**Kick-off: caster assembly machine**

Small caster factories still close their swivel casters one by one at a bench press. We will offer them one machine that puts wheel, fork and axle rivet together and rivets them. We plan 40 machines a year. The customers have one fitter and ordinary hand tools.

**The work (fixed)**
- Wheel 40 mm in diameter and 18 mm wide, bored for the rivet.
- Steel fork 1.5 mm thick, 22 mm over its legs. The steel swivel race is 30 mm across, 15 mm off the axle, and carries an angle bracket 36 mm wide.
- Semi-tubular rivet 5 x 24 mm, head 9 mm. After riveting, the fork measures 21.5 mm over its legs, within 0.2 mm.

**Targets**
- At least 1,000 casters an hour, two shifts a day.
- One operator, standing or on a stool, who may lay in one of the three parts by hand. All three come loose in boxes, and those that the machine feeds are topped up no more often than every 45 minutes.
- Riveting station rated at 47 kN.
- A caster without its rivet is never pressed.
- Floor space 3.0 x 1.1 m. Height 1.85 m, to pass a 2 m door on a pallet truck. Mass up to 700 kg.
- Supply: 220 V, 50 Hz, at most 1.5 kW; shop air at 0.6 to 0.8 MPa. Dry indoor hall.
- At most 80 dB(A) at the operator's place.
- No hand can reach a moving tool in the normal cycle.
- An emergency stop cuts all drives, and the riveting tool must not fall when air is lost.
- The fitter can change the riveting tools without taking the press apart.

Processes and suppliers are open.

## Design

**What 3.6 seconds and 47 kN ask for**

A thousand an hour leaves 3.6 s per caster, so the work must be split over stations that run at once. Only riveting is heavy. The other moves shift grams of work and slides of a few kilograms.

Forks hook into each other in a box; wheels and rivets don't. The operator therefore lays in the fork, and the machine feeds the rest.

**A straight track instead of a dial**

Nine stations 125 mm apart would fit a dial on a circle of 365 mm. But a dial needs nine matched nests, with the anvil rising through each or built into each. On a straight track the casters slide onto one fixed anvil. A comb moves eight at once, then withdraws and returns. At this pitch the station before the press lies 25 mm outside the 200 mm press plates, so a sensor fits there.

The caster lies on its side with its axle upright. Wheels queue on a belt 30 mm in front of the track, clear of the comb. A pin draws the first one sideways into the comb, so nothing has to pass between two touching wheels.

**The press: shop air, multiplied**

- *Hydraulic pack:* 47 kN at 25 mm/s is 1.2 kW at the ram. At 70 % efficiency that is 1.7 kW, over the supply limit.
- *Plain air cylinder:* at 0.6 MPa it needs a 316 mm bore, and 60 mm of stroke takes 4.7 litres of compressed air.
- *Air-over-oil booster:* air on oil brings the 63 mm ram down 50 mm. Then a 125 mm piston drives a 25 mm plunger. The area ratio of 25 makes 15 MPa of 0.6, which is 47 kN over the last 10 mm. The two strokes take about 1 litre.

The booster wins. Its barrels stand side by side. One on top of the other, they would add 252 mm to the height of 1,665 mm and break the limit of 1.85 m.

The force closes inside the press. If the table were the press bed, at the 45 mm that press base and top plate have together, it would weigh 339 kg instead of 113 and put the machine over 700 kg. So a C45 base, four 30 mm posts and a C45 crown take the load, and the 15 mm table needn't. Taken as a point load, 47 kN bends the 30 mm base to 103 MPa (23.5 kN x 118 mm on 26,850 mm³). C45 yields at about 305 MPa, but fatigue at the base's holes isn't worked out yet. Each post carries 11.8 kN. It is tightened to 50 kN, so its shoulders stay closed, with 231 MPa in the 16.6 mm neck.

The platen runs on four bronze bushes, glued while they sit on the posts so that they line up. Punch and anvil are hardened O1. The ram's M30 x 1.5 thread sets the rivet height: a fifteenth of a turn is 0.1 mm.

**Threading a rivet through leg, wheel and leg**

At the first station after loading, a tapered pin proves the wheel's bore under a pad that stops 0.3 mm above the wheel. At the next, a pusher slides the fork over the wheel and a pilot pin lines up the three holes. A magnetic nozzle sets the rivet's hollow tail on the pilot and follows it down. The nozzle is aluminium and its ejector rod stainless, so the magnet pulls on neither.

Forces at 0.6 MPa:
- Comb: 480 N from a 32 mm bore. Bringing 5 kg to 0.25 m/s in 0.05 s takes 25 N.
- Fork pusher: 60 N from two 10 mm bores on their rod sides. The fork weighs grams; the small bore keeps the force on a finger low.
- Insertion: 295 N against the pilot's 49 N. The pilot has its own regulator at 0.1 MPa, so it yields like a spring.
- Belt: 2 N m on a 17 mm radius gives 118 N. Eight wheels drag with under 2 N.

Comb, hold-down, pick and insertion run on 15 mm profile rails. Shock absorbers end the comb's index at both ends.

**Wheels and rivets out of the box**

A vibrating bowl of 460 mm sends the wheels up a 45 mm spiral. It stands on its own stand, so its shaking stays off the press table, inside a hood lined with 20 mm foam. A slotted blade lifts rivets by their heads out of a hopper into a 35 degree track, and a separator carries them off singly.

**Forty sets a year**

No piece repays a mould or die at this number. The table's frame is sawn 50 x 50 x 2.5 tube, welded, with pads faced afterwards in one plane. Covers are laser-cut, and folded where they need it. Most slides and mounts are milled 6061, kept to plain blocks worked in two or three set-ups.

The comb and the two strips under wheels and forks are 450 HB wear steel, because casters slide on them for two shifts. They sit on aluminium, so one dowel places each piece and the other stands in a slot. Over the comb's 570 mm between dowels, 20 K of warmth shifts the two metals by 0.13 mm.

Booster, cylinders, guides, bowl drive, gearmotor, valves and controls are bought.

**Wires, tubes and stopping**

The cabinet stands behind the leg room. Leads and tubes pass the table through five 50 mm grommets, and the screen's leads through its post. Those of the insertion head hang in free loops from boom to saddle to head.

The stop button opens a safety relay, which drops the contactor, the air dump valve and the valve coils. A pilot check valve at the booster holds the ram up. Only the end of an index can start a press stroke, and only after an inductive probe, 1.2 mm over the rivet's head, has proved the rivet one station earlier.

**Building and service**

Frame and top plate come first, then the complete press on two dowels, the cylinders under the table, the track, the comb and the stations. Both uprights have wide foot holes and are set over their pins before they are tightened. Conveyor, chute, controls and feeder follow.

For a tool change the ram is let down on its stop with the air locked off. That leaves 22 mm between punch and anvil block, and the shanks are 18 mm deep. A set screw frees each tool, and the anvil is driven out from below.

**Check against the brief**

- *1,000 an hour:* to be tested. Comb and loading pin need 1.7 s at their set speeds, fork, pick and insertion 1.0 s. With reversals I plan 3.0 s, or 1,200 an hour. The pusher fills the channel for at least 1.3 s of that, which leaves the operator at most 1.7 s to lay in a fork. This must be timed on a mock-up.
- *Two shifts:* wear life to be tested, and the press base's fatigue to be worked out before release, at 16,000 strokes a day.
- *Rivets every 45 minutes:* to be tested. If they pack to 40 %, 1.7 litres hold about 1,130 rivets, 57 minutes even at 1,200 an hour.
- *Wheels every 45 minutes:* missed. The bowl holds about 11 litres, some 290 wheels or 17 minutes at 1,000 an hour. It needs a refilling hopper of 35 litres, since 45 minutes at 1,200 an hour take 900 wheels; that costs height over the hood.
- *47 kN:* missed. At 0.6 MPa the areas give 46.8 kN before seal friction, so there is no margin at the lowest supply pressure. The booster needs a 140 mm air piston, which gives 46.8 x (140/125)² = 58.7 kN, regulated back to 47 and then to be tested.
- *21.5 mm within 0.2:* to be tested on samples.
- *No pressing without a rivet:* to be tested.
- *Floor space:* met as drawn, against 3.0 x 1.1 m. 2.6 x 0.9 m closed; 2.9 m long with the hatch swinging and 1.0 m deep with the lid open. The guards must keep within the limit too.
- *Height:* met, 1,665 mm of 1,850.
- *Mass:* estimated at 510 kg without guards and refilling hopper; to be weighed.
- *Power:* met. Bowl 350 W, motor 66 W, 24 V supply 120 W: about 540 W of 1,500.
- *80 dB(A):* to be tested.
- *Standing or on a stool:* missed. Forks are laid in at 750 mm, low for standing. The leg bay is 540 mm wide but only 555 mm high, low for knees. Longer legs under table and feeder can add up to 185 mm within the height limit. Air hoses also cross the bay. They must be led round its back.
- *No hand at a moving tool:* missed. A shield, two sensors and a band of light protect the loading place. The press frame is open, and so are the hold-down and the comb on both sides of the shield. The logic prevents a stray stroke, but a hand put in during a normal cycle is not seen. All of these need a guard: fixed screens, with doors that open the safety relay. The band of light must open it too, through a safety-rated sensor instead of the PLC, muted only while the pushed fork passes.
- *Stop, and no falling ram:* to be tested. The insertion head and hold-down arm are vented and can sink. Both need a pilot check valve with a bleed, like the ram's.
- *Tool change:* met, with 4 mm to spare. Setting the rivet height takes a 46 mm spanner and a pin spanner, which must be packed with the machine.

I haven't drawn any of these changes into the model that follows. Guards, light band, check valves, refilling hopper, longer legs and the hoses' new path hold up its release, and so does the air piston, because the booster is ordered by it.

design.py (build123d, millimetres) builds the pieces and their assembly, and ends with product, the parts list, where each made piece names the folder of its shop programs. Part 1 of 5:

FILE: design.py
"""Linear caster assembly machine with an air-over-oil riveting press."""

import math
from collections import defaultdict
from functools import cache

from build123d import *


UP, DOWN, LEFT, RIGHT = Vector(0, 0, 1), Vector(0, 0, -1), Vector(-1, 0, 0), Vector(1, 0, 0)
FRONT, BACK, ORIGIN = Vector(0, -1, 0), Vector(0, 1, 0), Vector(0, 0, 0)
CORNER = (Align.MIN, Align.MIN, Align.MIN)
STANDING = (Align.CENTER, Align.CENTER, Align.MIN)
CUT = Mode.SUBTRACT

# ---------------------------------------------------------------- standards
PITCH = {3: 0.5, 4: 0.7, 5: 0.8, 6: 1, 8: 1.25, 10: 1.5, 12: 1.75, 16: 2, 20: 2.5}  # ISO 261
CLEARANCE = {3: 3.4, 4: 4.5, 4.2: 4.6, 5: 5.5, 6: 6.6, 8: 9, 10: 11, 12: 13.5}  # ISO 273
CAP_HEAD = {3: 5.5, 4: 7, 5: 8.5, 6: 10, 8: 13, 10: 16, 12: 18}  # ISO 4762
BUTTON_HEAD = {4: (7.6, 2.2), 4.2: (8, 3.5), 5: (9.5, 2.75), 6: (10.5, 3.3)}  # ISO 7380, ISO 7049
HEX_HEAD = {8: (13, 5.3)}  # ISO 4017
SCREW_STANDARD = {"Cap": "ISO4762", "Button": "ISO7380", "Flat": "ISO10642", "Set": "ISO4026", "Hex": "ISO4017", "Tapping": "TAPPING"}
TAPPING_PILOT = 3.3
NUT = {  # standard, thread, pitch, across flats, height
    "M5": ("ISO4032", 5, 0.8, 8, 4.7), "M20": ("ISO4032", 20, 2.5, 30, 18), "M5x0.5": ("ISO4035", 5, 0.5, 8, 2.5), "M6": ("ISO4035", 6, 1, 10, 3),
    "M8": ("ISO4035", 8, 1.25, 13, 4), "M8x1": ("ISO4035", 8, 1, 13, 4), "M10x1.25": ("ISO4035", 10, 1.25, 16, 5),
    "M12x1": ("ISO4035", 12, 1, 18, 6), "M16": ("ISO4035", 16, 2, 24, 8),
    "M20x1.5": ("gland nut", 20, 1.5, 24, 5), "M30x1.5": ("lock nut", 30, 1.5, 46, 15),
    "M22x1.5": ("mounting nut", 22, 1.5, 30, 8), "M24x2": ("mounting nut", 24, 2, 32, 8)}
AIR = {  # round air cylinders by bore: barrel, length less stroke, nose thread, its pitch, its length, rod, rod thread, its pitch, rod's end
    16: (19, 56, 16, 1.5, 16, 6, 6, 1, 40), 20: (23, 68, 22, 1.5, 22, 8, 8, 1.25, 50),
    25: (27, 70, 22, 1.5, 22, 10, 10, 1.25, 50), 32: (35, 74, 24, 2, 22, 12, 10, 1.25, 50)}
ROD_THREAD, ROD_IN, AIR_CAP, AIR_PISTON, PORT_OUT = 20, 12, 16, 12, 14
SPARE_STROKE, RESERVE = 25, 10  # a cylinder that runs between set stops has the next longer stroke, and its piston starts this far from its cap
TWIN = {10: (42, 17, 46, 18, 6, 34), 16: (54, 21, 57, 24, 8, 46)}  # twin-rod air cylinders by bore: width, thickness, length less stroke, rods' span, rod, screws' span
TWIN_PLATE, TWIN_GAP, TWIN_GUIDE = 9, 1, 28
GUIDE_RAIL, GUIDE_H, GUIDE_PITCH, GUIDE_END, GUIDE_GRIP = 15, 28, 60, 20, 9.7  # HG15 profile rail
CARRIAGE_L, CARRIAGE_W, CARRIAGE_HOLES, CARRIAGE_THREAD, CARRIAGE_IN = 61, 34, 26, 5, 4  # HGH15CA; its screws stop 1 short of the floor
BEARING_BORE, BEARING_D, BEARING_W, BEARING_SPLIT, BEARING_SEAT, JOURNAL, BEARING_FLOAT = 10, 26, 8, 15.1, 26.02, 10.01, 0.3  # 6000, sliding in seats H7, pressed on journals m5
GLAND_D, GLAND_PITCH, GLAND_L, GLAND_FLATS, GLAND_H, GLAND_BORE, GLAND_HOLE = 20, 1.5, 15, 24, 25, 9.2, 20.4  # EN 62444
DOWEL_D, DOWEL_L, DOWEL_IN, DOWEL_TIGHT, DOWEL_SLIP = 6, 16, 10, 5.98, 6.02  # ISO 2338, m6
DOWEL_ROOM, DOWEL_FLOAT = DOWEL_L - DOWEL_IN + 2, 1  # depth of a slip hole; the far dowel of a long steel piece on aluminium stands in a slot, with this play each way along it
PIPE_D, PIPE_PITCH, PIPE_IN = 13.16, 1.337, 10  # G1/4
LEAD_IN, GLUE_GAP, WELD_GAP = 0.5, 0.05, 0.2
SHEET, MOUNT = 2, 12  # covers; cylinder brackets
STRAP_T, STRAP_R = 5, 10  # bent brackets that a hand may lean on

COPIES = defaultdict(list)


def aim(point, way=UP, across=None):
    """A place at point whose z looks along way and whose x looks along across."""
    return Plane(Vector(point), across if across else RIGHT if abs(way.X) < 0.9 else BACK, way).location


def register(piece, place):
    """Books one more copy of a piece that is used all over the machine, and gives the copy's name."""
    COPIES[piece].append(place)
    return f"{piece}-{len(COPIES[piece])}"


def grid(xs, ys, zs):
    """Points at all combinations; a single number stands for itself."""
    xs, ys, zs = (v if isinstance(v, (list, tuple, range)) else [v] for v in (xs, ys, zs))
    return [Vector(x, y, z) for x in xs for y in ys for z in zs]


def pair(middle, offset):
    return middle - offset, middle + offset


class Block:
    """The room of a square piece: its lowest corner, which is its own origin, and its size."""

    def __init__(self, x, y, z, length, width, height):
        self.size, self.at = (length, width, height), Pos(x, y, z)
        self.x0, self.x, self.x1 = x, x + length / 2, x + length
        self.y0, self.y, self.y1 = y, y + width / 2, y + width
        self.z0, self.z, self.z1 = z, z + height / 2, z + height


class Screws:
    """Equal screws whose heads bear at points; they point along way and clamp grip before their thread takes hold."""

    def __init__(self, size, points, way, grip, sunk=0):
        self.kind, thread = size.split()
        self.d, self.length = (float(v) for v in thread.lstrip("M").split("x"))
        self.points, self.way, self.grip, self.sunk = [Vector(p) for p in points], way, grip, sunk
        self.names = [register(f"{self.kind} screw {thread}", aim(p, -way)) for p in self.points]


class Nuts:
    """Equal nuts that bear at points and stand out along way."""

    def __init__(self, size, points, way):
        self.way, self.names = way, [register(f"Nut {size}", aim(p, way)) for p in points]


class Dowels:
    """Dowels at points of a joint's face. They are pressed into the piece behind it and stand out along way into the other."""

    def __init__(self, points, way):
        self.points, self.way = [Vector(p) for p in points], way
        self.names = [register("Dowel", aim(p - way * DOWEL_IN, way)) for p in self.points]


def nuts_on(screws):
    return Nuts(f"M{screws.d:g}", [p + screws.way * screws.grip for p in screws.points], screws.way)


class Guide:
    """A profile rail from start, with its screws, and carriages at spots along it."""

    def __init__(self, start, along, normal, holes, spots):
        start = Vector(start)
        self.start, self.along, self.normal = start, along, normal
        self.middles = [start + along * s for s in spots]
        self.rail = register(f"Guide rail {rail_length(holes)}", aim(start, normal, along))
        self.carriages = [register("Carriage", aim(p, normal, along)) for p in self.middles]
        self.screws = Screws("Cap M4x16", [start + along * (GUIDE_END + k * GUIDE_PITCH) + normal * GUIDE_GRIP for k in range(holes)], -normal, GUIDE_GRIP)

    def carries(self, length, t):
        """Screws of this length, sunk in a plate t thick."""
        side, offsets, grip = self.normal.cross(self.along), pair(0, CARRIAGE_HOLES / 2), length - CARRIAGE_IN
        return Screws(f"Cap M4x{length}", [p + self.normal * (GUIDE_H + grip) + self.along * u + side * v for p in self.middles for u in offsets for v in offsets], -self.normal, grip, t - grip)


def rail_length(holes):
    return (holes - 1) * GUIDE_PITCH + 2 * GUIDE_END


class AirCylinder:
    """A round air cylinder whose shoulder sits at seat. Its rod points along way, stands out by out, and is screwed into the face at load."""

    def __init__(self, name, bore, stroke, seat, way, ports, out=0, nose_nut=True):
        self.name, self.bore, self.stroke, self.seat, self.way, self.side, self.out = name, bore, stroke, Vector(seat), way, ports, out
        self.d, dead, self.nose, self.nose_pitch, self.nose_l, self.rod_d, self.thread, self.pitch, self.end = AIR[bore]
        self.length, self.load = dead + stroke, self.seat + way * (reach(bore) + out)
        self.barrel_at, self.rod_at = aim(seat, way, ports), aim(self.seat + way * out, way, ports)
        self.barrel, self.rod = f"{name} cylinder-1", f"{name} piston-1"
        self.nose_nut = Nuts(f"M{self.nose}x{self.nose_pitch:g}", [self.seat + way * MOUNT] if nose_nut else [], way)
        self.lock_nut = Nuts("M10x1.25" if self.thread == 10 else f"M{self.thread}", [self.load], -way)
        self.ports = [self.seat - way * s + ports * (self.d / 2 + PORT_OUT) for s in (AIR_CAP / 2, self.length - AIR_CAP / 2)]
        self.switch = self.seat - way * self.length / 2 + ports * (self.d / 2 + 6)


class TwinCylinder:
    """A twin-rod air cylinder, which guides its own plate. nose is the middle of its body's front, and its rods point along way and stand out by out.
    It is screwed down on the side opposite to top, and its flow controls look along ports."""

    def __init__(self, name, bore, stroke, nose, way, top, ports, out=0):
        self.name, self.bore, self.stroke, self.nose, self.way, self.top, self.side, self.out = name, bore, stroke, Vector(nose), way, top, ports, out
        self.width, self.t, dead, self.span, self.rod_d, self.holes = TWIN[bore]
        self.length, self.across = dead + stroke, top.cross(way)
        self.load = self.nose + way * (TWIN_GAP + TWIN_PLATE + out)
        self.barrel_at, self.rod_at = aim(nose, way, self.across), aim(self.load, way, self.across)
        self.barrel, self.rod = f"{name} cylinder-1", f"{name} piston-1"
        self.ports = [self.nose - way * s + ports * ((self.t if ports == top else self.width) / 2 + PORT_OUT) for s in (12, self.length - 8)]
        self.switch = self.nose - way * self.length + self.across * self.span / 2

    def screwed(self, size, back):
        return Screws(size, [self.nose - self.way * back + self.top * self.t / 2 + self.across * s for s in pair(0, self.holes / 2)], -self.top, self.t)


def lane_spot(k, pitch):
    """The place of cable k in a bundle, counted from its middle outward."""
    return Vector(math.cos(2.4 * (k + 0.5)), math.sin(2.4 * (k + 0.5)), 0) * pitch * math.sqrt(k + 0.5)


def reach(bore):
    """From a cylinder's shoulder to the face that its rod is screwed into, drawn in."""
    return AIR[bore][-1] - ROD_IN


# ---------------------------------------------------------------- the line
TABLE = Block(0, 0, 605, 1340, 717, 15)
TOP, UNDER = TABLE.z1, TABLE.z0
TRACK_Y, TRACK_Z, PRESS_X, STEP, STATIONS = 320, 750, 1180, 125, 9
STATION = [PRESS_X - STEP * k for k in reversed(range(STATIONS))]
LOAD_X, CENTRE_X, RIVET_X = STATION[:3]
GATE_STROKE = 30
BELT_Y = TRACK_Y - GATE_STROKE  # the wheels queue in front of the track, out of the comb's way

# The swivel caster lies on its side with its axle upright, its swivel to the front and downstream, and its bracket's flange at the bottom.
# The comb moves only the wheel. The fork is pushed over it under the nozzle, and from there on the rivet takes the fork along.
WHEEL_D, WHEEL_W, FORK_T, FORK_H, FORK_SET, LEG_R, TRAIL, RACE_D = 40, 18, 1.5, 22, 21.5, 7, 15, 30  # the press closes the fork from FORK_H to FORK_SET
BRACKET_W, BRACKET_T, BRACKET_OFFSET, BRACKET_FLANGE = 36, 2, 33.5, 28  # the offset is from the axle to the bracket's underside
RIVET_D, RIVET_L, RIVET_HEAD_D, RIVET_HEAD_H = 5, 24, 9, 2  # half a diameter of its hollow tail stands out of the closed fork
SWIVEL_Z, BRACKET_Y, LAND_Z, SIDE_PLAY = TRACK_Z + FORK_H / 2, TRACK_Y - BRACKET_OFFSET, TRACK_Z + FORK_T + 0.3, 0.5
FLANGE_Z, RELIEF_Z, RELIEF_Y = SWIVEL_Z - BRACKET_W / 2, SWIVEL_Z - RACE_D / 2 - SIDE_PLAY, TRACK_Y - 12  # the flange and the lower leg slide, the race hangs free

# ---------------------------------------------------------------- frame
TUBE, TUBE_WALL, TUBE_R, PAD_T, FOOT_PAD_T, VENT, SHELF_T = 50, 2.5, 5, 10, 20, 4, 4
LEG_X, LEG_Y, LEG_Z = (25, 495, 1085, 1315), (25, 692), 105
RAIL_Z, KNEE_Y = (LEG_Z + TUBE / 2, UNDER - TUBE / 2), 360
SHELF_Z = LEG_Z + TUBE + SHELF_T
BAYS = [b - a - TUBE for a, b in zip(LEG_X, LEG_X[1:])]
DEPTH = LEG_Y[1] - LEG_Y[0] - TUBE
LEGS = grid(LEG_X, LEG_Y, LEG_Z)
LEFT_RAILS = grid(LEG_X[0] + TUBE / 2, LEG_Y, RAIL_Z)
KNEE_RAILS = [*grid(LEG_X[1] + TUBE / 2, (KNEE_Y, LEG_Y[1]), RAIL_Z[0]), *grid(LEG_X[1] + TUBE / 2, LEG_Y, RAIL_Z[1])]
RIGHT_RAILS = grid(LEG_X[2] + TUBE / 2, LEG_Y, RAIL_Z)
CROSS_RAILS = grid(LEG_X, LEG_Y[0] + TUBE / 2, RAIL_Z)
MIDDLE_POST = Vector(LEG_X[2], KNEE_Y, LEG_Z + TUBE)
FOOTED = [p for p in LEGS if p.X != LEG_X[2]]
FOOT_D, FOOT_H, FOOT_THREAD, FOOT_IN = 80, 22, 16, 35
FOOT_NUTS = Nuts("M16", FOOTED, DOWN)
LEFT_SHELF = Block(LEG_X[0], 52, LEG_Z + TUBE, LEG_X[1] - LEG_X[0], 613, SHELF_T)
RIGHT_SHELF = Block(LEG_X[2], LEFT_SHELF.y0, LEG_Z + TUBE, LEG_X[3] - LEG_X[2], LEFT_SHELF.size[1], SHELF_T)
REAR_SHELF = Block(524, KNEE_Y, LEG_Z + TUBE, 534, LEG_Y[1] - KNEE_Y, SHELF_T)
AIR_PANEL = Block(1035, KNEE_Y - TUBE / 2 - SHELF_T, 465, 120, SHELF_T, 50)
TABLE_SCREWS = Screws("Flat M8x25", grid(LEG_X, LEG_Y, TOP), DOWN, TABLE.size[2])
GROMMET_HOLE, GROMMET_BORE, GROMMET_RIM = 50, 44, 58
GROMMETS = [Vector(x, y, UNDER) for x, y in ((385, 85), (250, 500), (1150, 560), (722, 635), (1268, 125))]
TRAY = Block(465, -15, TOP, 605, 255, 95)
TRAY_SCREWS = Screws("Button M6x12", grid(pair(TRAY.x, 210), pair(TRAY.y + 20, 60), TOP + SHEET), DOWN, SHEET)

# ---------------------------------------------------------------- feeder stand and enclosure
HOOD = Block(-985, -185, 358, 710, 730, 627)
FEEDER_BASE = Block(HOOD.x0 - 2, HOOD.y0 - 2, HOOD.z0 - 8, HOOD.size[0] + 4, HOOD.size[1] + 4, 8)
STAND_TUBE, STAND_Z = 40, 175
STAND_X, STAND_Y = pair(HOOD.x, 260), (-75, 505)
STAND_RAIL_Z = (STAND_Z + 30, FEEDER_BASE.z0 - STAND_TUBE / 2)
STAND_LEGS = grid(STAND_X, STAND_Y, STAND_Z)
STAND_RAILS = grid(STAND_X[0] + STAND_TUBE / 2, STAND_Y, STAND_RAIL_Z)
STAND_CROSS_RAILS = grid(STAND_X, STAND_Y[0] + STAND_TUBE / 2, STAND_RAIL_Z)
STAND_NUTS = Nuts("M16", STAND_LEGS, DOWN)
BASE_SCREWS = Screws("Flat M8x20", grid(STAND_X, STAND_Y, HOOD.z0), DOWN, FEEDER_BASE.size[2])
BAR, BAR_L = 16, 660
HOOD_BARS = [Block(HOOD.x - BAR_L / 2, y, HOOD.z0, BAR_L, BAR, BAR) for y in (HOOD.y0 + SHEET, HOOD.y1 - SHEET - BAR)]
HOOD_SCREWS = [Screws("Button M6x12", grid((HOOD.x - 240, HOOD.x, HOOD.x + 240), y, HOOD_BARS[0].z), way, SHEET) for y, way in ((HOOD.y0, BACK), (HOOD.y1, FRONT))]
SEAM, FOAM = 2, 20
LID = Block(HOOD.x - 263, -128, HOOD.z1 - SHEET, 526, 596, SHEET)
HATCH = Block(HOOD.x0, -58, 472, SHEET, 316, 306)
WINDOW = Block(HOOD.x1 - SHEET, BELT_Y - 32, 722, SHEET, 90, 86)
SLOT_COVER = Block(HOOD.x1, WINDOW.y0 - 18, HOOD.z0 + SEAM, SHEET, WINDOW.size[1] + 36, WINDOW.z0 - HOOD.z0 - SEAM)  # without it the hood lifts straight off over the bowl's outlet
SLOT_COVER_SCREWS = Screws("Tapping 4.2x9.5", grid(SLOT_COVER.x1, pair(SLOT_COVER.y, SLOT_COVER.size[1] / 2 - 8), pair(SLOT_COVER.z, 150)), LEFT, SHEET)
LEDGE_L, LEDGE_W = 280, 32
LEDGES = [aim((LID.x, LID.y0 - 2, LID.z0), DOWN), aim((HATCH.x1, HATCH.y0 - 2, HATCH.z), RIGHT, UP)]
WALL_LINING, LID_LINING, LINING_Z = (BAR_L, 580), (480, 480), HOOD.z0 + 22
HINGE_L, HINGE_W, HINGE_T, HINGE_RISE, HINGE_HOLES = 75, 30, 6, 7, (48, 19)
LID_AXIS, HATCH_AXIS = Vector(LID.x, LID.y1 + SEAM / 2, HOOD.z1 + HINGE_RISE), Vector(HOOD.x0 - HINGE_RISE, HATCH.y1 + SEAM / 2, HATCH.z)
LID_HINGES = [aim((x, LID_AXIS.Y, HOOD.z1)) for x in pair(LID.x, 150)]
HATCH_HINGES = [aim((HOOD.x0, HATCH_AXIS.Y, z), LEFT, UP) for z in pair(HATCH.z, 90)]


def hinge_screws(hinges, side, way):
    return Screws("Button M5x16", [(h * Pos(x, side * HINGE_HOLES[1], HINGE_T)).position for h in hinges for x in pair(0, HINGE_HOLES[0] / 2)], way, HINGE_T + SHEET)


LID_SCREWS, LID_FRAME_SCREWS = (hinge_screws(LID_HINGES, side, DOWN) for side in (-1, 1))
HATCH_SCREWS, HATCH_FRAME_SCREWS = (hinge_screws(HATCH_HINGES, side, RIGHT) for side in (-1, 1))
LID_NUTS, LID_FRAME_NUTS, HATCH_NUTS, HATCH_FRAME_NUTS = map(nuts_on, (LID_SCREWS, LID_FRAME_SCREWS, HATCH_SCREWS, HATCH_FRAME_SCREWS))
HANDLE_SPAN, HANDLE_H, HANDLE_BAR, HANDLE_IN = 102, 50, 14, 42
HANDLES = [aim((LID.x, LID.y0 + HANDLE_IN, HOOD.z1)), aim((HOOD.x0, HATCH.y0 + HANDLE_IN, HATCH.z), LEFT, UP)]
HANDLE_SCREWS = [Screws("Button M6x12", [(h * Pos(x, 0, -SHEET)).position for x in pair(0, HANDLE_SPAN / 2)], way, SHEET) for h, way in zip(HANDLES, (UP, LEFT))]
LID_OPEN, HATCH_OPEN, REST_W, REST_BACK, REST_FOOT, REST_LEAN = 120, 165, 80, 22, 40, 35
LID_REST = Pos(LID.x, LID_AXIS.Y + REST_BACK, HOOD.z1)

# ---------------------------------------------------------------- bowl feeder
BOWL_R, BOWL_H, BOWL_Z, SPIRAL_W, SPIRAL_T, SPIRAL_PITCH, SPIRAL_TURNS = 230, 160, 634, 45, 3, 57, 2
SPIRAL_R = BOWL_R - SPIRAL_W / 2 - 0.05
BOWL = Vector(-570, BELT_Y - SPIRAL_R, BOWL_Z)
CONE_H, CONE_TOP_R, CONE_R, FLOOR_Z = 19, 50, 182, BOWL_Z + 7
BOWL_BASE_T, BOWL_BASE_HOLE, SPIRAL_LET_IN = 8, 260, 20  # the spiral starts level with the base, in a notch of so many degrees
OUTLET = Block(BOWL.X + 0.5, BELT_Y - 23.5, TRACK_Z + 2, 341, 47, 20)
NOTCH = (51, 91)  # the wall's opening for the outlet, in degrees from the x axis
WIPER_Z, BOWL_WRAP = 764, 359.9
MOUNT_D, MOUNT_H, MOUNT_STUD, MOUNT_PITCH = 40, 30, 16, 100
DRIVE_MOUNTS = grid(pair(BOWL.X, MOUNT_PITCH), pair(BOWL.Y, MOUNT_PITCH), HOOD.z0)
MOUNT_SCREWS = Screws("Cap M8x16", [p + DOWN * FEEDER_BASE.size[2] for p in DRIVE_MOUNTS], UP, FEEDER_BASE.size[2])
DRIVE = Pos(BOWL.X, BOWL.Y, HOOD.z0 + MOUNT_H)
DRIVE_D, DRIVE_BASE_H, DRIVE_TOP_Z, DRIVE_TOP_T, MAGNET_GAP, ARMATURE_T = 340, 70, 220, 25, 0.8, 30
LEAF_R, LEAF_L, LEAF_W, LEAF_T, LEAF_LEAN, LEAF_SEAT, BOWL_TWIST = 135, 140, 50, 6, 15, 30, 0.2
LEAVES = [Rot(Z=a) * Pos(LEAF_R, 0, (DRIVE_BASE_H + DRIVE_TOP_Z) / 2) * Rot(X=-LEAF_LEAN) for a in (0, 120, 240)]
BOWL_WASHER, BOWL_HOLES, SPIN_HOLE, FEEDER_LEAD = (90, 6), 22, 12, Vector(-440, 400, FEEDER_BASE.z0)
BOWL_TOP = Vector(BOWL.X, BOWL.Y, FLOOR_Z + SHEET + CONE_H)
BOWL_BASE = Pos(BOWL.X, BOWL.Y, FLOOR_Z - BOWL_BASE_T)
BOWL_BASE_SCREWS = Screws("Flat M8x20", [(BOWL_BASE * Rot(Z=a) * Pos(150, 0, BOWL_BASE_T)).position for a in range(0, 360, 60)], DOWN, BOWL_BASE_T)
BOWL_SCREWS = Screws("Cap M10x25", grid(pair(BOWL.X, BOWL_HOLES), pair(BOWL.Y, BOWL_HOLES), BOWL_TOP.Z + BOWL_WASHER[1]), DOWN, BOWL_WASHER[1] + SHEET)

# ---------------------------------------------------------------- belt conveyor
BELT_W, BELT_T, ROLLER_D, ROLLER_L, ROLLER_X, ROLLER_Z = 40, 2, 30, 44, (-208, 132), 735
CROWN_W, CROWN_RISE = 16, 0.4  # the rollers' crown keeps the belt in the middle
BED = Block(-188, BELT_Y - 23, 722, 300, 46, 28)
CHEEK_T = 10
CHEEKS = [Block(-226, y, 688, 374, CHEEK_T, 62) for y in (BED.y0 - CHEEK_T, BED.y1)]
BED_SCREWS = [Screws("Button M5x20", [*grid((-130, -15), y, pair(BED.z, 7.5)), (104, y, BED.z)], way, CHEEK_T) for y, way in ((CHEEKS[0].y0, BACK), (CHEEKS[1].y1, FRONT))]
BEARINGS = [aim((x, y, ROLLER_Z), way) for x in ROLLER_X for y, way in ((BED.y0, FRONT), (BED.y1, BACK))]
FENCE_W, FENCE_H = 15, 25  # the cover stands 3 over a wheel that comes off the bowl's outlet
FENCES = [Block(CHEEKS[0].x0, c.y - FENCE_W / 2, c.z1, CHEEKS[0].size[0], FENCE_W, FENCE_H) for c in CHEEKS]
BELT_COVER = Block(CHEEKS[0].x0, FENCES[0].y0, FENCES[0].z1, 212, FENCES[1].y1 - FENCES[0].y0, 3)
COVER_SCREWS = Screws("Button M5x40", grid((-180, -55), [c.y for c in CHEEKS], BELT_COVER.z1), DOWN, FENCE_H + BELT_COVER.size[2])
FENCE_SCREWS = Screws("Button M5x35", grid(90, [c.y for c in CHEEKS], FENCES[0].z1), DOWN, FENCE_H)
BELT_LEGS = [Block(0, y, TOP, 98, MOUNT, 118) for y in (CHEEKS[0].y0 - MOUNT, CHEEKS[1].y1)]
BELT_LEG_SCREWS = [Screws("Cap M6x20", grid((13, 49, 85), y, 722), way, MOUNT) for y, way in ((BELT_LEGS[0].y0, BACK), (BELT_LEGS[1].y1, FRONT))]
BELT_FOOT_SCREWS = Screws("Cap M6x30", grid((62, 86), [b.y for b in BELT_LEGS], UNDER), UP, TABLE.size[2])
MOTOR_Z, MOTOR_D, GEARBOX_L, MOTOR_L, MOTOR_HOLES, TENSION_SLOT = 642, 80, 40, 85, 33, 12
TIMING_L, TIMING_PITCH, PULLEY_TEETH = 405, 5, 20  # HTD 5M
TIMING_CENTRES = (TIMING_L - PULLEY_TEETH * TIMING_PITCH) / 2
MOTOR = Vector(ROLLER_X[0] + round(math.sqrt(TIMING_CENTRES ** 2 - (ROLLER_Z - MOTOR_Z) ** 2), 1), CHEEKS[1].y1, MOTOR_Z)
MOTOR_AT = aim(MOTOR, BACK, UP)
MOTOR_PLATE = Block(MOTOR.X - 78, MOTOR.Y, MOTOR.Z - 44, 156, 6, 116)
MOTOR_SCREWS = Screws("Button M5x16", grid(pair(MOTOR.X, MOTOR_HOLES), MOTOR_PLATE.y1, pair(MOTOR.Z, MOTOR_HOLES)), FRONT, MOTOR_PLATE.size[1])
MOTOR_PLATE_SCREWS = Screws("Button M5x16", grid(pair(MOTOR.X, 20), MOTOR_PLATE.y1, 703), FRONT, MOTOR_PLATE.size[1])
PULLEY_D, PULLEY_W, PULLEY_HUB, PULLEY_Y, TIMING_W, TIMING_T, SHAFT_END, FLAT, FLAT_L, PULLEY_SEAT = 31, 13, 10, BELT_Y + 44, 9, 2.5, BELT_Y + 68, 0.5, 12, 9.98
PULLEYS = [Vector(MOTOR.X, PULLEY_Y, MOTOR.Z), Vector(ROLLER_X[0], PULLEY_Y, ROLLER_Z)]
PULLEY_SCREWS = Screws("Set M4x6", [p + BACK * (PULLEY_W + PULLEY_HUB / 2) + UP * (BEARING_BORE / 2 - FLAT + 6) for p in PULLEYS], DOWN, 0)
TIMING_RUN, GUARD_W, GUARD_Y, SPACER_D = PULLEYS[1] - PULLEYS[0], 56, SHAFT_END + 6, 8
GUARD_L, GUARD_H = TIMING_CENTRES + GUARD_W, GUARD_Y - MOTOR_PLATE.y1 - SHEET
GUARD = aim((MOTOR.X, GUARD_Y, MOTOR.Z), FRONT, TIMING_RUN) * Pos(-GUARD_W / 2, -GUARD_W / 2)
GUARD_SCREWS = Screws("Button M5x40", [(GUARD * Pos(GUARD_W / 2 + s, GUARD_W / 2)).position for s in (30, 78)], FRONT, GUARD_Y - MOTOR_PLATE.y1)
EYE_W, EYE_Z, SENSOR_D, SENSOR_L = 22, (690, 800), 12, 50
EYE_X, EYE_Y = (-160, 134), BELT_Y - WHEEL_D / 4  # they look at a wheel's side, clear of its bore
EYE_SCREWS = Screws("Button M4x16", grid(EYE_X, CHEEKS[0].y0 - 2 * STRAP_T, (698, 712)), BACK, 2 * STRAP_T)
EYE_PADS = [Block(x - EYE_W / 2, CHEEKS[0].y0 - STRAP_T, EYE_Z[0], EYE_W, STRAP_T, 30) for x in EYE_X]
EYE_NUTS = [Nuts("M12x1", grid(EYE_X, EYE_Y, z), way) for z, way in ((EYE_Z[1] - STRAP_T, DOWN), (EYE_Z[1], UP))]

# ---------------------------------------------------------------- track
BEAM = Block(150, 254, 696, 999, 90, 39)  # it sets the track's height, so it is faced on both sides, to 0.1
RISERS = [Block(x - 15, 280, TOP, 30, 62, BEAM.z0 - TOP) for x in (215, 600, 1020)]
BEAM_SCREWS = Screws("Cap M8x120", grid([r.x for r in RISERS], pair(RISERS[0].y, 19), BEAM.z1 - 9), DOWN, BEAM.z1 - 9 - TOP, sunk=9)
RISER_DOWELS = [Dowels(grid([r.x for r in RISERS[::2]], RISERS[0].y, z), way) for z, way in ((TOP, DOWN), (BEAM.z0, UP))]
ENTRY_RAIL = Block(BEAM.x0, BRACKET_Y + SIDE_PLAY, BEAM.z1, 480, 59, 19.5)  # the wear strip is in two lengths that fit the mill
LEG_RAIL = Block(ENTRY_RAIL.x1, ENTRY_RAIL.y0, BEAM.z1, BEAM.x1 - ENTRY_RAIL.x1, *ENTRY_RAIL.size[1:])
LIP_Y, RAIL_HOLES_Y = TRACK_Y + WHEEL_D / 2 + SIDE_PLAY, 331.5
LAND_X, STRIP_X, STRIP_Y = RIVET_X - LEG_R - 1, RIVET_X + 25, TRACK_Y + LEG_R + SIDE_PLAY  # land and strip hold the wheel up while the fork's leg slides under it
RAMP_W, RAMP_L, RAMP_Z = RIVET_D + 1, 30, TRACK_Z + FORK_H - RIVET_L - 0.8  # the ramp lifts the rivet's tail out of the pilot's hole
LEG_RAIL_SCREWS = Screws("Cap M5x20", grid((240, 380, 570, 690, 890, 1090), RAIL_HOLES_Y, TRACK_Z - 5.5), DOWN, TRACK_Z - 5.5 - BEAM.z1, sunk=LAND_Z - TRACK_Z + 5.5)
RAIL_DOWELS = [Dowels(grid(xs, RAIL_HOLES_Y, BEAM.z1), UP) for xs in ((535, 185), (660, 1120))]  # both lengths are placed beside the joint between them
CHANNEL_X = pair(RIVET_X + TRAIL, BRACKET_W / 2 + 0.3)
LOADER = Block(405, 120, BEAM.z1, 75, ENTRY_RAIL.y0 - 120, ENTRY_RAIL.size[2])
HEAD_RAIL = Block(464, BEAM.y0, FLANGE_Z + 2 * BRACKET_T, 750, BRACKET_Y - BRACKET_T - SIDE_PLAY - BEAM.y0, 20)  # the bracket runs in the slot behind it, as far as the anvil
FLANGE_RAIL = Block(LOADER.x1, BEAM.y0, BEAM.z1, BEAM.x1 - LOADER.x1, HEAD_RAIL.size[1], FLANGE_Z - BEAM.z1)
FLANGE_RAIL_SCREWS = Screws("Flat M5x16", grid(range(515, 1116, 200), FLANGE_RAIL.y, FLANGE_Z), DOWN, FLANGE_RAIL.size[2])
QUEUE_END = LOAD_X + WHEEL_D / 2
WHEEL_FENCE = Block(QUEUE_END, BEAM.y0, HEAD_RAIL.z - 5, LOADER.x0 - 1 - QUEUE_END, 45, 10)  # its end stops the queue
CLIPS = [Block(x - 19, BEAM.y0 - 10, 706, 38, 10, 60) for x in (215, 330, 595, 900, 1125)]
CLIP_SCREWS, CLIP_RAIL_SCREWS = (Screws("Cap M5x20", grid([c.x for c in CLIPS], CLIPS[0].y0, z), BACK, CLIPS[0].size[1]) for z in (721, HEAD_RAIL.z))

# ---------------------------------------------------------------- fork loader
# The operator lays a fork in the channel beside the tray, in front of a shield; its legs end 75 from the comb. Two eyes see the fork there and the hand gone, and the pusher has only 60 N.
FORK_STROKE, PUSHER_T, PUSHER_STEM, PUSHER_HOOK, PUSHER_Y = 100, 20, 20, 0.5, BRACKET_Y - BRACKET_FLANGE  # its face overhangs, and keeps the flange down
LOADER_SCREWS = Screws("Flat M5x16", grid((436, 470), 278, FLANGE_Z), DOWN, FLANGE_Z - BEAM.z1)
LOADER_DOWELS = Dowels([(413, 263, BEAM.z1), (470, 263, BEAM.z1)], UP)
FORK = TwinCylinder("Fork", 10, FORK_STROKE, (448, BEAM.y0, 671), FRONT, LEFT, DOWN, out=FORK_STROKE)
FORK_SCREWS = FORK.screwed("Cap M3x25", 24)
FORK_POST = Block(FORK.nose.X + FORK.t / 2, FORK.nose.Y + 4, TOP, MOUNT, 40, BEAM.z0 - 1 - TOP)
FORK_POST_SCREWS = Screws("Cap M5x25", grid(FORK_POST.x, pair(FORK_POST.y, 12), UNDER), UP, TABLE.size[2])
PUSHER = Pos(RIVET_X + TRAIL, PUSHER_Y - FORK_STROKE, FLANGE_Z + BRACKET_T)
PUSHER_SCREWS = Screws("Cap M3x25", grid(FORK.load.X, FORK.load.Y - PUSHER_STEM, pair(FORK.load.Z, 16)), BACK, PUSHER_STEM)
SHIELD, SHIELD_R = Block(CLIPS[1].x1 + 3, BEAM.y0 - 6, 705, 220, 6, 120), 3
FORK_WINDOW = Block(LAND_X - 1, SHIELD.y0, LOADER.z1 + SIDE_PLAY, CHANNEL_X[1] - LAND_X + 3, SHIELD.size[1], 26)  # it passes the fork and no hand
SHIELD_SCREWS = Screws("Button M5x16", grid((365, 390, 500, 555), SHIELD.y0, 724), BACK, SHIELD.size[1])
EYE_PLATE = Block(LOADER.x0 - STRAP_T, 174, BEAM.z1, STRAP_T, 73, 72)
EYE_PLATE_SCREWS = Screws("Button M5x16", grid(EYE_PLATE.x0, pair(EYE_PLATE.y, 24), 744), RIGHT, STRAP_T)
WINDOW_EYE = Block(EYE_PLATE.x1, EYE_PLATE.y1 - 15, FORK_WINDOW.z0, 15, 14, 40)  # its band of light lies across the window, and sees a finger that follows the fork
WINDOW_EYE_SCREWS = Screws("Cap M4x12", grid(EYE_PLATE.x0, WINDOW_EYE.y, pair(WINDOW_EYE.z, 12)), RIGHT, STRAP_T)
FORK_EYES = grid(EYE_PLATE.x1, TRACK_Y - FORK_STROKE - 28, (767, 792))
FORK_EYE_NUTS = [Nuts("M12x1", [p + LEFT * t for p in FORK_EYES], way) for t, way in ((0, RIGHT), (STRAP_T, LEFT))]

# ---------------------------------------------------------------- comb and its two slides
ENGAGE_STROKE, POCKET_W, TOOTH_LEAD, TOOTH_TAPER = 50, WHEEL_D + 0.6, 3, 9
CROSS_GUIDES = [Guide((x, 350, TOP), BACK, UP, 3, [77]) for x in (590, 950)]
CROSS_PLATE = Block(522, 352, TOP + GUIDE_H, 506, 106, 12)
CROSS_SCREWS = [g.carries(12, CROSS_PLATE.size[2]) for g in CROSS_GUIDES]
INDEX_Y = 392
INDEX_GUIDE = Guide((540, INDEX_Y, CROSS_PLATE.z1), RIGHT, UP, 8, [40, 290])
CARRIER = Block(545, 350, CROSS_PLATE.z1 + GUIDE_H, 320, 62, 12)
CARRIER_SCREWS = INDEX_GUIDE.carries(12, CARRIER.size[2])
COMB = Block(LOAD_X - 25, TRACK_Y - 18, TRACK_Z + 5.5, 935, 64, 6)  # its teeth end short of the swivel
FIRST_TOOTH_Y, FIRST_LEAD = BELT_Y + WHEEL_D / 2 + 3, 1  # the first is shorter still, and stays behind the queue
BACKBONE = Block(290, CARRIER.y0, CARRIER.z1, 660, 16, COMB.z0 - CARRIER.z1)
BACKBONE_SCREWS = Screws("Cap M6x25", grid((570, 705, 840), BACKBONE.y, CARRIER.z0), UP, CARRIER.size[2])
COMB_SCREWS = Screws("Cap M5x20", grid([*range(310, 931, 124)], BACKBONE.y, COMB.z1), DOWN, COMB.size[2])
BACKBONE_DOWELS = [Dowels(grid(xs, BACKBONE.y, z), way) for xs, z, way in (((610, 800), BACKBONE.z0, DOWN), ((335, 905), BACKBONE.z1, UP))]
ENGAGE_LUG = Block(748, CROSS_PLATE.y1, CROSS_PLATE.z1 - 29, 54, 15, 29)
ENGAGE = AirCylinder("Engage", 32, ENGAGE_STROKE, (ENGAGE_LUG.x, ENGAGE_LUG.y1 + reach(32) + ENGAGE_STROKE, 642), FRONT, UP, out=ENGAGE_STROKE)
ENGAGE_LUG_SCREWS = Screws("Cap M5x25", grid(pair(ENGAGE_LUG.x, 18), ENGAGE_LUG.y1, CROSS_PLATE.z), FRONT, ENGAGE_LUG.size[1])
ENGAGE_MOUNT = Block(ENGAGE.seat.X - 30, ENGAGE.seat.Y - MOUNT, TOP, 60, MOUNT, 44)
ENGAGE_MOUNT_SCREWS = Screws("Cap M6x30", grid(pair(ENGAGE_MOUNT.x, 22), ENGAGE_MOUNT.y, UNDER), UP, TABLE.size[2])
INDEX_LUG = Block(CARRIER.x1, 370, 677, 15, 82, 26)
INDEX = AirCylinder("Index", 32, STEP + SPARE_STROKE, (INDEX_LUG.x0 - reach(32) - RESERVE, 436, INDEX_LUG.z), RIGHT, UP, out=RESERVE)
INDEX_LUG_SCREWS = Screws("Cap M5x25", grid(INDEX_LUG.x1, pair(INDEX_Y, 13), CARRIER.z), LEFT, INDEX_LUG.size[0])
INDEX_MOUNT = Block(INDEX.seat.X, INDEX.seat.Y - 22, CROSS_PLATE.z1, MOUNT, 44, 50)
INDEX_MOUNT_SCREWS = Screws("Cap M5x20", grid(INDEX_MOUNT.x, pair(INDEX_MOUNT.y, 15), CROSS_PLATE.z0), UP, CROSS_PLATE.size[2])
BUFFER_D, BUFFER_PITCH, BUFFER_L, BUFFER_OUT = 12, 1, 55, 8
BUFFER_MOUNTS = [Block(x, INDEX_Y - 17, CROSS_PLATE.z1, MOUNT, 34, 48) for x in (CARRIER.x0 - BUFFER_OUT - MOUNT, INDEX_LUG.x1 + STEP + BUFFER_OUT)]
BUFFER_MOUNT_SCREWS = Screws("Cap M5x20", grid([b.x for b in BUFFER_MOUNTS], pair(INDEX_Y, 10), CROSS_PLATE.z0), UP, CROSS_PLATE.size[2])
BUFFERS = [aim((CARRIER.x0, INDEX_Y, CARRIER.z), LEFT), aim((INDEX_LUG.x1 + STEP, INDEX_Y, CARRIER.z), RIGHT)]
BUFFER_NUTS = [Nuts("M12x1", [(x, INDEX_Y, CARRIER.z)], way) for x, way in ((BUFFER_MOUNTS[0].x0, LEFT), (BUFFER_MOUNTS[1].x1, RIGHT))]

# ---------------------------------------------------------------- escapement
# The first wheel of the queue stands in a nest. Once the comb is in, the gate's pin draws it sideways into the first pocket, and nothing has to pass between two wheels.
GATE_PIN, GATE_PIN_HOLE = (5, 35), 4.98
WHEEL_NEST = Block(BEAM.x0, BEAM.y0, BEAM.z1, QUEUE_END - BEAM.x0 - SIDE_PLAY, ENTRY_RAIL.y0 - BEAM.y0, WHEEL_FENCE.z1 - BEAM.z1)
WHEEL_NEST_Y, WHEEL_NEST_Z = BELT_Y - WHEEL_D / 2 - 2 * SIDE_PLAY, LAND_Z - 0.3  # its wall and its floor stand back from the belt's fence and the rail's land
WHEEL_NEST_SCREWS = Screws("Cap M5x25", grid(pair(WHEEL_NEST.x, 14), (WHEEL_NEST.y0 + WHEEL_NEST_Y) / 2, TRACK_Z), DOWN, TRACK_Z - BEAM.z1, sunk=WHEEL_NEST.z1 - TRACK_Z)
GATE = TwinCylinder("Gate", 16, GATE_STROKE, (LOAD_X, 375, 810.5), FRONT, UP, UP, out=GATE_STROKE)
GATE_PIN_AT = Vector(LOAD_X, BELT_Y - (WHEEL_D + GATE_PIN[0]) / 2 - SIDE_PLAY, WHEEL_NEST.z1 + 2)
GATE_POST = Block(LOAD_X - GATE.width / 2, 425, TOP, GATE.width, 15, GATE.nose.Z - GATE.t / 2 - TOP)
GATE_POST_SCREWS = Screws("Cap M6x30", grid(pair(LOAD_X, 16), GATE_POST.y, UNDER), UP, TABLE.size[2])
GATE_SCREWS = GATE.screwed("Cap M4x30", GATE_POST.y - GATE.nose.Y)
YOKE_ARM, YOKE_HEAD = 16, 20
YOKE = Block(LOAD_X - GATE.width / 2, GATE_PIN_AT.Y - YOKE_ARM / 2, GATE_POST.z1 - 9.5, GATE.width, GATE.load.Y + TWIN_PLATE - GATE_PIN_AT.Y + YOKE_ARM / 2, 10)
YOKE_SCREWS = Screws("Cap M4x16", grid(pair(LOAD_X, 20), GATE.load.Y + TWIN_PLATE / 2, YOKE.z0), UP, YOKE.size[2])

# ---------------------------------------------------------------- uprights
UPRIGHT_W, UPRIGHT_T, UPRIGHT_FOOT, GUSSET_W, GUSSET_R = 105, 15, 120, 100, 70
FRONT_UPRIGHT, FRONT_UPRIGHT_H = Pos(295.5, 165, TOP), 440
REAR_UPRIGHT, REAR_UPRIGHT_H = Pos(568, 572.5, TOP) * Rot(Z=90), 536
SETTING_HOLE, WASHER = 12, (23, 8.4, 4)  # each upright shifts 2 every way, to set its tool over the station; washers DIN 6340
UPRIGHT_SCREWS = [Screws("Cap M8x30", [(u * Pos(p)).position for p in grid(pair(0, 22), (-45, -95), UPRIGHT_T + WASHER[2])], DOWN, UPRIGHT_T + WASHER[2]) for u in (FRONT_UPRIGHT, REAR_UPRIGHT)]
FACE_Y, FACE_X = FRONT_UPRIGHT.position.Y, REAR_UPRIGHT.position.X
GUSSET_SCREWS = Screws("Cap M8x30", grid(FACE_X + UPRIGHT_T / 2, REAR_UPRIGHT.position.Y - UPRIGHT_W / 2, range(801, 1112, 155)), BACK, UPRIGHT_T)

# ---------------------------------------------------------------- station 1: the centring pin proves the wheel's bore under the hold-down
HOLD_STROKE, PIN_STROKE = 50, 40
HOLD_GUIDE = Guide((CENTRE_X, FACE_Y, 860), UP, BACK, 3, [105])
HOLD_MOUNT = Block(250, FACE_Y, 1033, 80, 60, MOUNT)
HOLD_MOUNT_SCREWS = Screws("Cap M5x25", grid((259, 322), FACE_Y - UPRIGHT_T, HOLD_MOUNT.z), BACK, UPRIGHT_T)
HOLD = AirCylinder("Hold-down", 25, HOLD_STROKE, (CENTRE_X, FACE_Y + GUIDE_H + 10, HOLD_MOUNT.z1), DOWN, LEFT)
HOLD_SLIDE = Block(CENTRE_X - 20, FACE_Y + GUIDE_H, 898, 40, 20, HOLD.load.Z - 898)
HOLD_SLIDE_SCREWS = HOLD_GUIDE.carries(20, HOLD_SLIDE.size[1])
ARM, ARM_NOSE = Block(CENTRE_X - 7.5, HOLD_SLIDE.y1, 900, 15, 130, 42), 20
ARM_SCREWS = Screws("Cap M6x25", grid(CENTRE_X, HOLD_SLIDE.y0 + 7, pair(ARM.z, 11)), BACK, HOLD_SLIDE.size[1] - 7, sunk=7)
PAD_Z, PAD_D, PAD_H, PAD_STEM, PAD_HOLE = LAND_Z + WHEEL_W + 0.3 + HOLD_STROKE, 36, 20, 20, 18  # the pad stops just over the wheel, so that the pin can shift it
PAD_SCREW = Screws("Cap M6x35", [(CENTRE_X, TRACK_Y, ARM.z0 + ARM_NOSE)], DOWN, ARM_NOSE)
HOLD_STOP = Block(264, FACE_Y, 773, 56, 50, 20)
HOLD_STOP_SCREWS = Screws("Cap M6x30", grid((274, 309), FACE_Y - UPRIGHT_T, HOLD_STOP.z), BACK, UPRIGHT_T)
HOLD_STOP_BOLT = Screws("Hex M8x70", [(CENTRE_X, HOLD_SLIDE.y, HOLD_SLIDE.z0 - HOLD_STROKE - HEX_HEAD[8][1])], DOWN, 0)
HOLD_STOP_NUT = Nuts("M8", [(CENTRE_X, HOLD_SLIDE.y, HOLD_STOP.z1)], UP)

# ---------------------------------------------------------------- cylinders that hang under the table
PILLAR_D, PILLAR_L, LIFT_PILLAR_L, PILLAR_SPAN, SEPARATOR_STROKE = 16, 100, 150, 52, 20
HOPPER_X, LIFT_Y = RIVET_X - SEPARATOR_STROKE, 560
HUNG = [Vector(CENTRE_X, TRACK_Y, UNDER - PILLAR_L), Vector(RIVET_X, TRACK_Y, UNDER - PILLAR_L), Vector(HOPPER_X, LIFT_Y, UNDER - LIFT_PILLAR_L)]
HANGERS = [Block(p.X - 37, p.Y - 20, p.Z - MOUNT, 74, 40, MOUNT) for p in HUNG]
HANGER_PILLARS = [q for p in HUNG for q in grid(pair(p.X, PILLAR_SPAN / 2), p.Y, p.Z)]
PILLAR_SCREWS = Screws("Cap M6x30", [(p.X, p.Y, TOP) for p in HANGER_PILLARS], DOWN, TABLE.size[2])  # tightened with the pins up in the rail's holes
HANGER_SCREWS = [Screws("Cap M6x25", grid(pair(h.x, PILLAR_SPAN / 2), h.y, h.z0), UP, MOUNT) for h in HANGERS]
# The pilot under the nozzle lines up leg, wheel and leg. On 1 bar it is a spring: the rivet's hollow tail lands on its tip and follows it down through the holes.
PIN, PILOT = PINS = [AirCylinder(name, 25, PIN_STROKE, (h.x, h.y, h.z0), UP, FRONT) for name, h in zip(("Centring", "Pilot"), HANGERS)]
SHANK_D, SHANK_L, PIN_D, PIN_IN, PIN_TAPER, PIN_HOLE, PIN_TIP_Z = 16, 122, 5, 15, 6, 5.3, RAMP_Z - 1.2
PIN_Z, PILOT_YIELD = PIN.load.Z + SHANK_L - PIN_IN, 32  # the rivet drives the pilot down by so much
PIN_SCREWS = [Screws("Set M4x6", [(c.seat.X, TRACK_Y - PIN_D / 2 - 6, PIN_Z + PIN_IN / 2)], BACK, 0) for c in PINS]

# ---------------------------------------------------------------- station 2: rivet hopper, pick and insertion
LIFT_STROKE, INSERT_STROKE, PUSH_STROKE, PICK_STROKE = 125, 75, 20, 125
NEST_Y, PICK_Z, RIVET_SLOPE, SLOT_W, SLOT_DEPTH = TRACK_Y + PICK_STROKE, TRACK_Z + RIVET_L + RIVET_HEAD_H, 35, RIVET_D + 0.6, RIVET_L + 1  # dry rivets slide up to a friction of 0.7
RISE = math.tan(math.radians(RIVET_SLOPE))
HOPPER, HOPPER_T, HOPPER_LEG, HOPPER_FOOT = Block(HOPPER_X - 125, 470, 632, 250, 180, 203), 4, 90, 30
HOPPER_LIP, HOPPER_WALL, HOPPER_KNEE = 672, 692, 757  # filled to the knee it holds 1.7 litres, an hour's rivets, and the window stays above the heap
HOPPER_FRONT, HOPPER_BACK = Pos(HOPPER_X, HOPPER.y0, TOP), Pos(HOPPER_X, HOPPER.y1, TOP) * Rot(Z=180)
HOPPER_SCREWS = [Screws("Button M6x12", grid(pair(HOPPER_X, 28), y, TOP + HOPPER_T), DOWN, HOPPER_T) for y in pair(HOPPER.y, HOPPER.size[1] / 2 + 18)]
LIFT = AirCylinder("Lifter", 25, LIFT_STROKE, (HOPPER_X, LIFT_Y, HANGERS[2].z0), UP, FRONT)
BLADE_T, BLADE_L, BLADE_PLAY = 15, HOPPER.size[1] - 2 * HOPPER_T - 2, 0.5
SILL_Y, SILL_Z, NEST_L, NEST_FOOT, ROOF_GAP = HOPPER.y0 + HOPPER_T, 793.5, 24, 720, 6  # the nest's slope runs on through the wall, and only hanging rivets pass under its roof
BLADE_Y, BLADE_Z = LIFT_Y - BLADE_L / 2, SILL_Z + 1.5 - LIFT_STROKE  # each step from blade to nest to separator goes down

BLADE, NEST = Pos(HOPPER_X, BLADE_Y, BLADE_Z) * Rot(X=RIVET_SLOPE), Pos(HOPPER_X, SILL_Y, SILL_Z) * Rot(X=RIVET_SLOPE)
NEST_SCREWS = Screws("Cap M4x20", grid(HOPPER_X, HOPPER.y0 - 16, (727, 738)), BACK, 16)
ROOF, ROOF_T, ROOF_LEG = Pos(HOPPER_X, HOPPER.y0, SILL_Z - HOPPER_T * RISE + ROOF_GAP), 1.5, 32
ROOF_SCREWS = Screws("Button M4x6", grid(HOPPER_X, HOPPER.y0 - ROOF_T, (811, 823)), BACK, ROOF_T)
# The separator takes one rivet in its notch and carries it aside to the nozzle, while its back shuts the nest
SEPARATOR = Block(HOPPER_X - 52, NEST_Y - 7.5, NEST_FOOT, 67, 12, PICK_Z - RIVET_HEAD_H - 0.5 - NEST_FOOT)
NOTCH_Y = NEST_Y - RIVET_D / 2 - 0.1
PARTING = TwinCylinder("Separator", 16, SEPARATOR_STROKE, (SEPARATOR.x0 - TWIN_GAP, HOPPER.y0 - TWIN[16][1] / 2, 745), RIGHT, FRONT, DOWN)
PARTING_SCREWS = PARTING.screwed("Cap M4x25", 40)
SEPARATOR_SCREWS = Screws("Cap M4x20", grid(PARTING.load.X - TWIN_PLATE / 2, SEPARATOR.y0, pair(PARTING.load.Z, 20)), BACK, SEPARATOR.size[1])
PROBE, PROBE_D, PROBE_PITCH, PROBE_L = Vector(HOPPER_X + SLOT_W / 2 + 0.2, NEST_Y, SEPARATOR.z1 - 10), 5, 0.5, 30  # it sees the rivet come, and go with the nozzle
PROBE_NUT = Nuts("M5x0.5", [(SEPARATOR.x1, PROBE.Y, PROBE.Z)], RIGHT)
# A second probe sees the third rivet of the row. The blade waits at the top until that place is empty, so no tail hangs over it when it strokes
NEST_PROBE = Vector(PROBE.X, SILL_Y - 12.5, SILL_Z - 16.5)
NEST_PROBE_NUT = Nuts("M5x0.5", [(HOPPER_X + BLADE_T / 2, NEST_PROBE.Y, NEST_PROBE.Z)], RIGHT)
BOOM = Block(FACE_X - 15, 250, 1066, 15, 375, 90)
BOOM_SCREWS = Screws("Cap M8x30", grid(BOOM.x0, (560, 610), pair(BOOM.z, 27)), RIGHT, BOOM.size[0])
PICK_GUIDE = Guide((BOOM.x0, 272, BOOM.z), BACK, LEFT, 4, [NEST_Y - 272])
BOOM_END = Block(BOOM.x1 - 62, BOOM.y0 - MOUNT, BOOM.z0, 62, MOUNT, BOOM.size[2])
BOOM_END_SCREWS = Screws("Cap M6x25", grid(BOOM.x, BOOM_END.y0, (BOOM.z - 33, BOOM.z, BOOM.z + 33)), BACK, MOUNT)
SADDLE = Block(BOOM.x0 - GUIDE_H - 15, NEST_Y - 36, 986, 15, 72, 214)
SADDLE_SCREWS = PICK_GUIDE.carries(12, SADDLE.size[0])
PICK_BUFFER, PICK_STOP = grid(SADDLE.x, BOOM_END.y0, (BOOM.z + 33, BOOM.z - 33))
BUFFERS.append(aim((SADDLE.x, SADDLE.y0 - PICK_STROKE, PICK_BUFFER.Z), FRONT))
BUFFER_NUTS.append(Nuts("M12x1", [PICK_BUFFER], FRONT))
PICK_STOP_BOLT = Screws("Hex M8x55", [(SADDLE.x, SADDLE.y0 - PICK_STROKE - 55, PICK_STOP.Z)], BACK, 0)  # it sets the nozzle over the pilot
PICK_STOP_NUT = Nuts("M8", [PICK_STOP], FRONT)
PICK = AirCylinder("Pick", 20, PICK_STROKE + SPARE_STROKE, (SADDLE.x, SADDLE.y1 + reach(20) + RESERVE, BOOM.z), FRONT, UP, out=RESERVE)
PICK_MOUNT = Block(BOOM.x0 - 55, PICK.seat.Y - MOUNT, BOOM.z0, 55, MOUNT, 65)
HOME_BUFFER = Vector(SADDLE.x, PICK_MOUNT.y0, PICK_STOP.Z)  # its stop collar sets the nozzle over the separator's notch
BUFFERS.append(aim((SADDLE.x, SADDLE.y1, HOME_BUFFER.Z), BACK))
BUFFER_NUTS.append(Nuts("M12x1", [HOME_BUFFER], FRONT))
PICK_MOUNT_SCREWS = Screws("Flat M5x25", grid(BOOM.x1, PICK_MOUNT.y, pair(PICK_MOUNT.z, 20)), LEFT, BOOM.size[0])  # flush, under the gusset
INSERT_GUIDE = Guide((SADDLE.x0, NEST_Y, 1010), UP, LEFT, 3, [115])
INSERT_MOUNT = Block(SADDLE.x1 - 72, NEST_Y - 20, SADDLE.z1, 72, 40, MOUNT)
INSERT_MOUNT_SCREWS = Screws("Cap M5x25", grid(SADDLE.x, pair(NEST_Y, 12), INSERT_MOUNT.z1), DOWN, MOUNT)
INSERT = AirCylinder("Insertion", 25, INSERT_STROKE, (SADDLE.x0 - GUIDE_H - 10, NEST_Y, INSERT_MOUNT.z1), DOWN, LEFT)
HEAD_PLATE = Block(382, NEST_Y - 20, 1070, 100, 40, 20)
INSERT_SLIDE = Block(INSERT.seat.X - 10, NEST_Y - 20, HEAD_PLATE.z1, 20, 40, INSERT.load.Z - HEAD_PLATE.z1)
INSERT_SLIDE_SCREWS = INSERT_GUIDE.carries(20, INSERT_SLIDE.size[0])
HEAD_PLATE_SCREWS = Screws("Cap M5x30", grid(INSERT_SLIDE.x, pair(NEST_Y, 12), HEAD_PLATE.z0), UP, HEAD_PLATE.size[2])
HEAD_PILLARS = grid(pair(RIVET_X, PILLAR_SPAN / 2), NEST_Y, HEAD_PLATE.z0 - PILLAR_L)
HEAD_PILLAR_SCREWS = Screws("Cap M6x35", [(p.X, p.Y, HEAD_PLATE.z1) for p in HEAD_PILLARS], DOWN, HEAD_PLATE.size[2])
HEAD_BLOCK = Block(RIVET_X - 37, NEST_Y - 21, HEAD_PILLARS[0].Z - 16, 74, 42, 16)
HEAD_BLOCK_SCREWS = Screws("Cap M6x30", [(p.X, p.Y, HEAD_BLOCK.z0) for p in HEAD_PILLARS], UP, HEAD_BLOCK.size[2])
PUSH = AirCylinder("Push", 16, PUSH_STROKE, (RIVET_X, NEST_Y, HEAD_BLOCK.z1), DOWN, FRONT, nose_nut=False)
NOZZLE = Pos(RIVET_X, NEST_Y, PICK_Z + INSERT_STROKE)
NOZZLE_D, NOZZLE_TIP, NOZZLE_NECK, NOZZLE_CONE, NOZZLE_BORE, HEAD_POCKET = 41, 16, 8, 24, 12.2, RIVET_HEAD_D + 0.4
NOZZLE_SCREWS = Screws("Cap M4x25", grid(pair(RIVET_X, 11), pair(NEST_Y, 11), HEAD_BLOCK.z1), DOWN, HEAD_BLOCK.size[2])
MAGNET_D, MAGNET_BORE, MAGNET_T, MAGNET_Z, PUSH_ROD_D, PUSH_TIP_L, PUSH_BACK = 12, 6, 5, RIVET_HEAD_H + 1, 10, PUSH_STROKE + 8, RIVET_HEAD_H + 0.5

# ---------------------------------------------------------------- press
APPROACH, POWER_STROKE = 50, 10
PRESS_STROKE = APPROACH + POWER_STROKE  # it ends on the booster's own stop; the ram's thread and lock nut set the rivet's height
PRESS_L, PRESS_W, POST_D, POST_THREAD, POST_FOOT, POST_HEAD, POST_RELIEF, POST_PLAY = 200, 300, 30, 20, 29, 59, 4, 0.1
POST_PILOT, POST_PILOT_L, POST_NECK, POST_EDGE, POST_FLATS, POST_FLATS_Z = 22, 7, 16.6, 0.3, 27, (10, 30)  # feet and nuts are tightened to 200 N m: 50 kN, 190 MPa on the shoulders
PRESS_BASE, PLATEN, CROWN = (Block(PRESS_X - PRESS_L / 2, TRACK_Y - PRESS_W / 2, z, PRESS_L, PRESS_W, t) for z, t in ((TOP, 30), (958, 25), (1090, 35)))
POST_X, POST_Y = pair(PRESS_X, 70), pair(TRACK_Y, 118)
POSTS = grid(POST_X, POST_Y, PRESS_BASE.z1)
POST_NUTS = Nuts("M20", grid(POST_X, POST_Y, CROWN.z1), UP)
PRESS_SCREWS = Screws("Cap M10x40", grid(pair(PRESS_X, 84), pair(TRACK_Y, 72), PRESS_BASE.z1), DOWN, PRESS_BASE.size[2])
PRESS_DOWELS = Dowels(grid(pair(PRESS_X, 84), TRACK_Y, TOP), DOWN)
HOUSING_D, HOUSING_L, HOUSING_RIM, BUSH_D, BUSH_PLAY = 44, 58, (50, 5), 36, 0.06
HOUSINGS = grid(POST_X, POST_Y, PLATEN.z1)
CLAMP_HOLES = grid(pair(PRESS_X, 75), pair(TRACK_Y, 50), CROWN.z1)  # they hold platen and crown on the mill
ANVIL_DROP, ANVIL_LEAD = 0.5, (1, 30)  # the block lies under the track by all that five heights of 0.1 can stray, and has a lead-in so deep, at so many degrees
ANVIL_BLOCK = Block(BEAM.x1 + 1, BEAM.y0 - 4, PRESS_BASE.z1, 90, 112, TRACK_Z - ANVIL_DROP - PRESS_BASE.z1)
KNOCK_OUT, KNOCK_OUT_D = Vector(PRESS_X, TRACK_Y, UNDER), 9  # the anvil is driven out from under the table
ANVIL_BLOCK_SCREWS = Screws("Cap M10x35", grid(pair(ANVIL_BLOCK.x, 25), pair(ANVIL_BLOCK.y, 35), TOP + 11), UP, PRESS_BASE.size[2] - 11, sunk=11)
ANVIL_DOWELS = Dowels(grid(ANVIL_BLOCK.x, pair(ANVIL_BLOCK.y, 35), PRESS_BASE.z1), UP)
TOOL_D, TOOL_IN, TOOL_PLAY = 20, 18, 0.03  # shanks 20 H7/f7; either tool comes out through the gap of 22 that is left with the ram down on its stop
CURL_R, CURL_DEPTH, CURL_BALL, PIP_ANGLE, RIM_ANGLE = 2.6, 1.2, 2, 45, 60  # the groove's rim turns the tail's edge back at a radius of 3.4, stretched by under 60 %
ANVIL_SCREW = Screws("Set M6x10", [(PRESS_X, TRACK_Y + (TOOL_D - TOOL_PLAY) / 2 + 10, ANVIL_BLOCK.z1 - TOOL_IN / 2)], FRONT, 0)
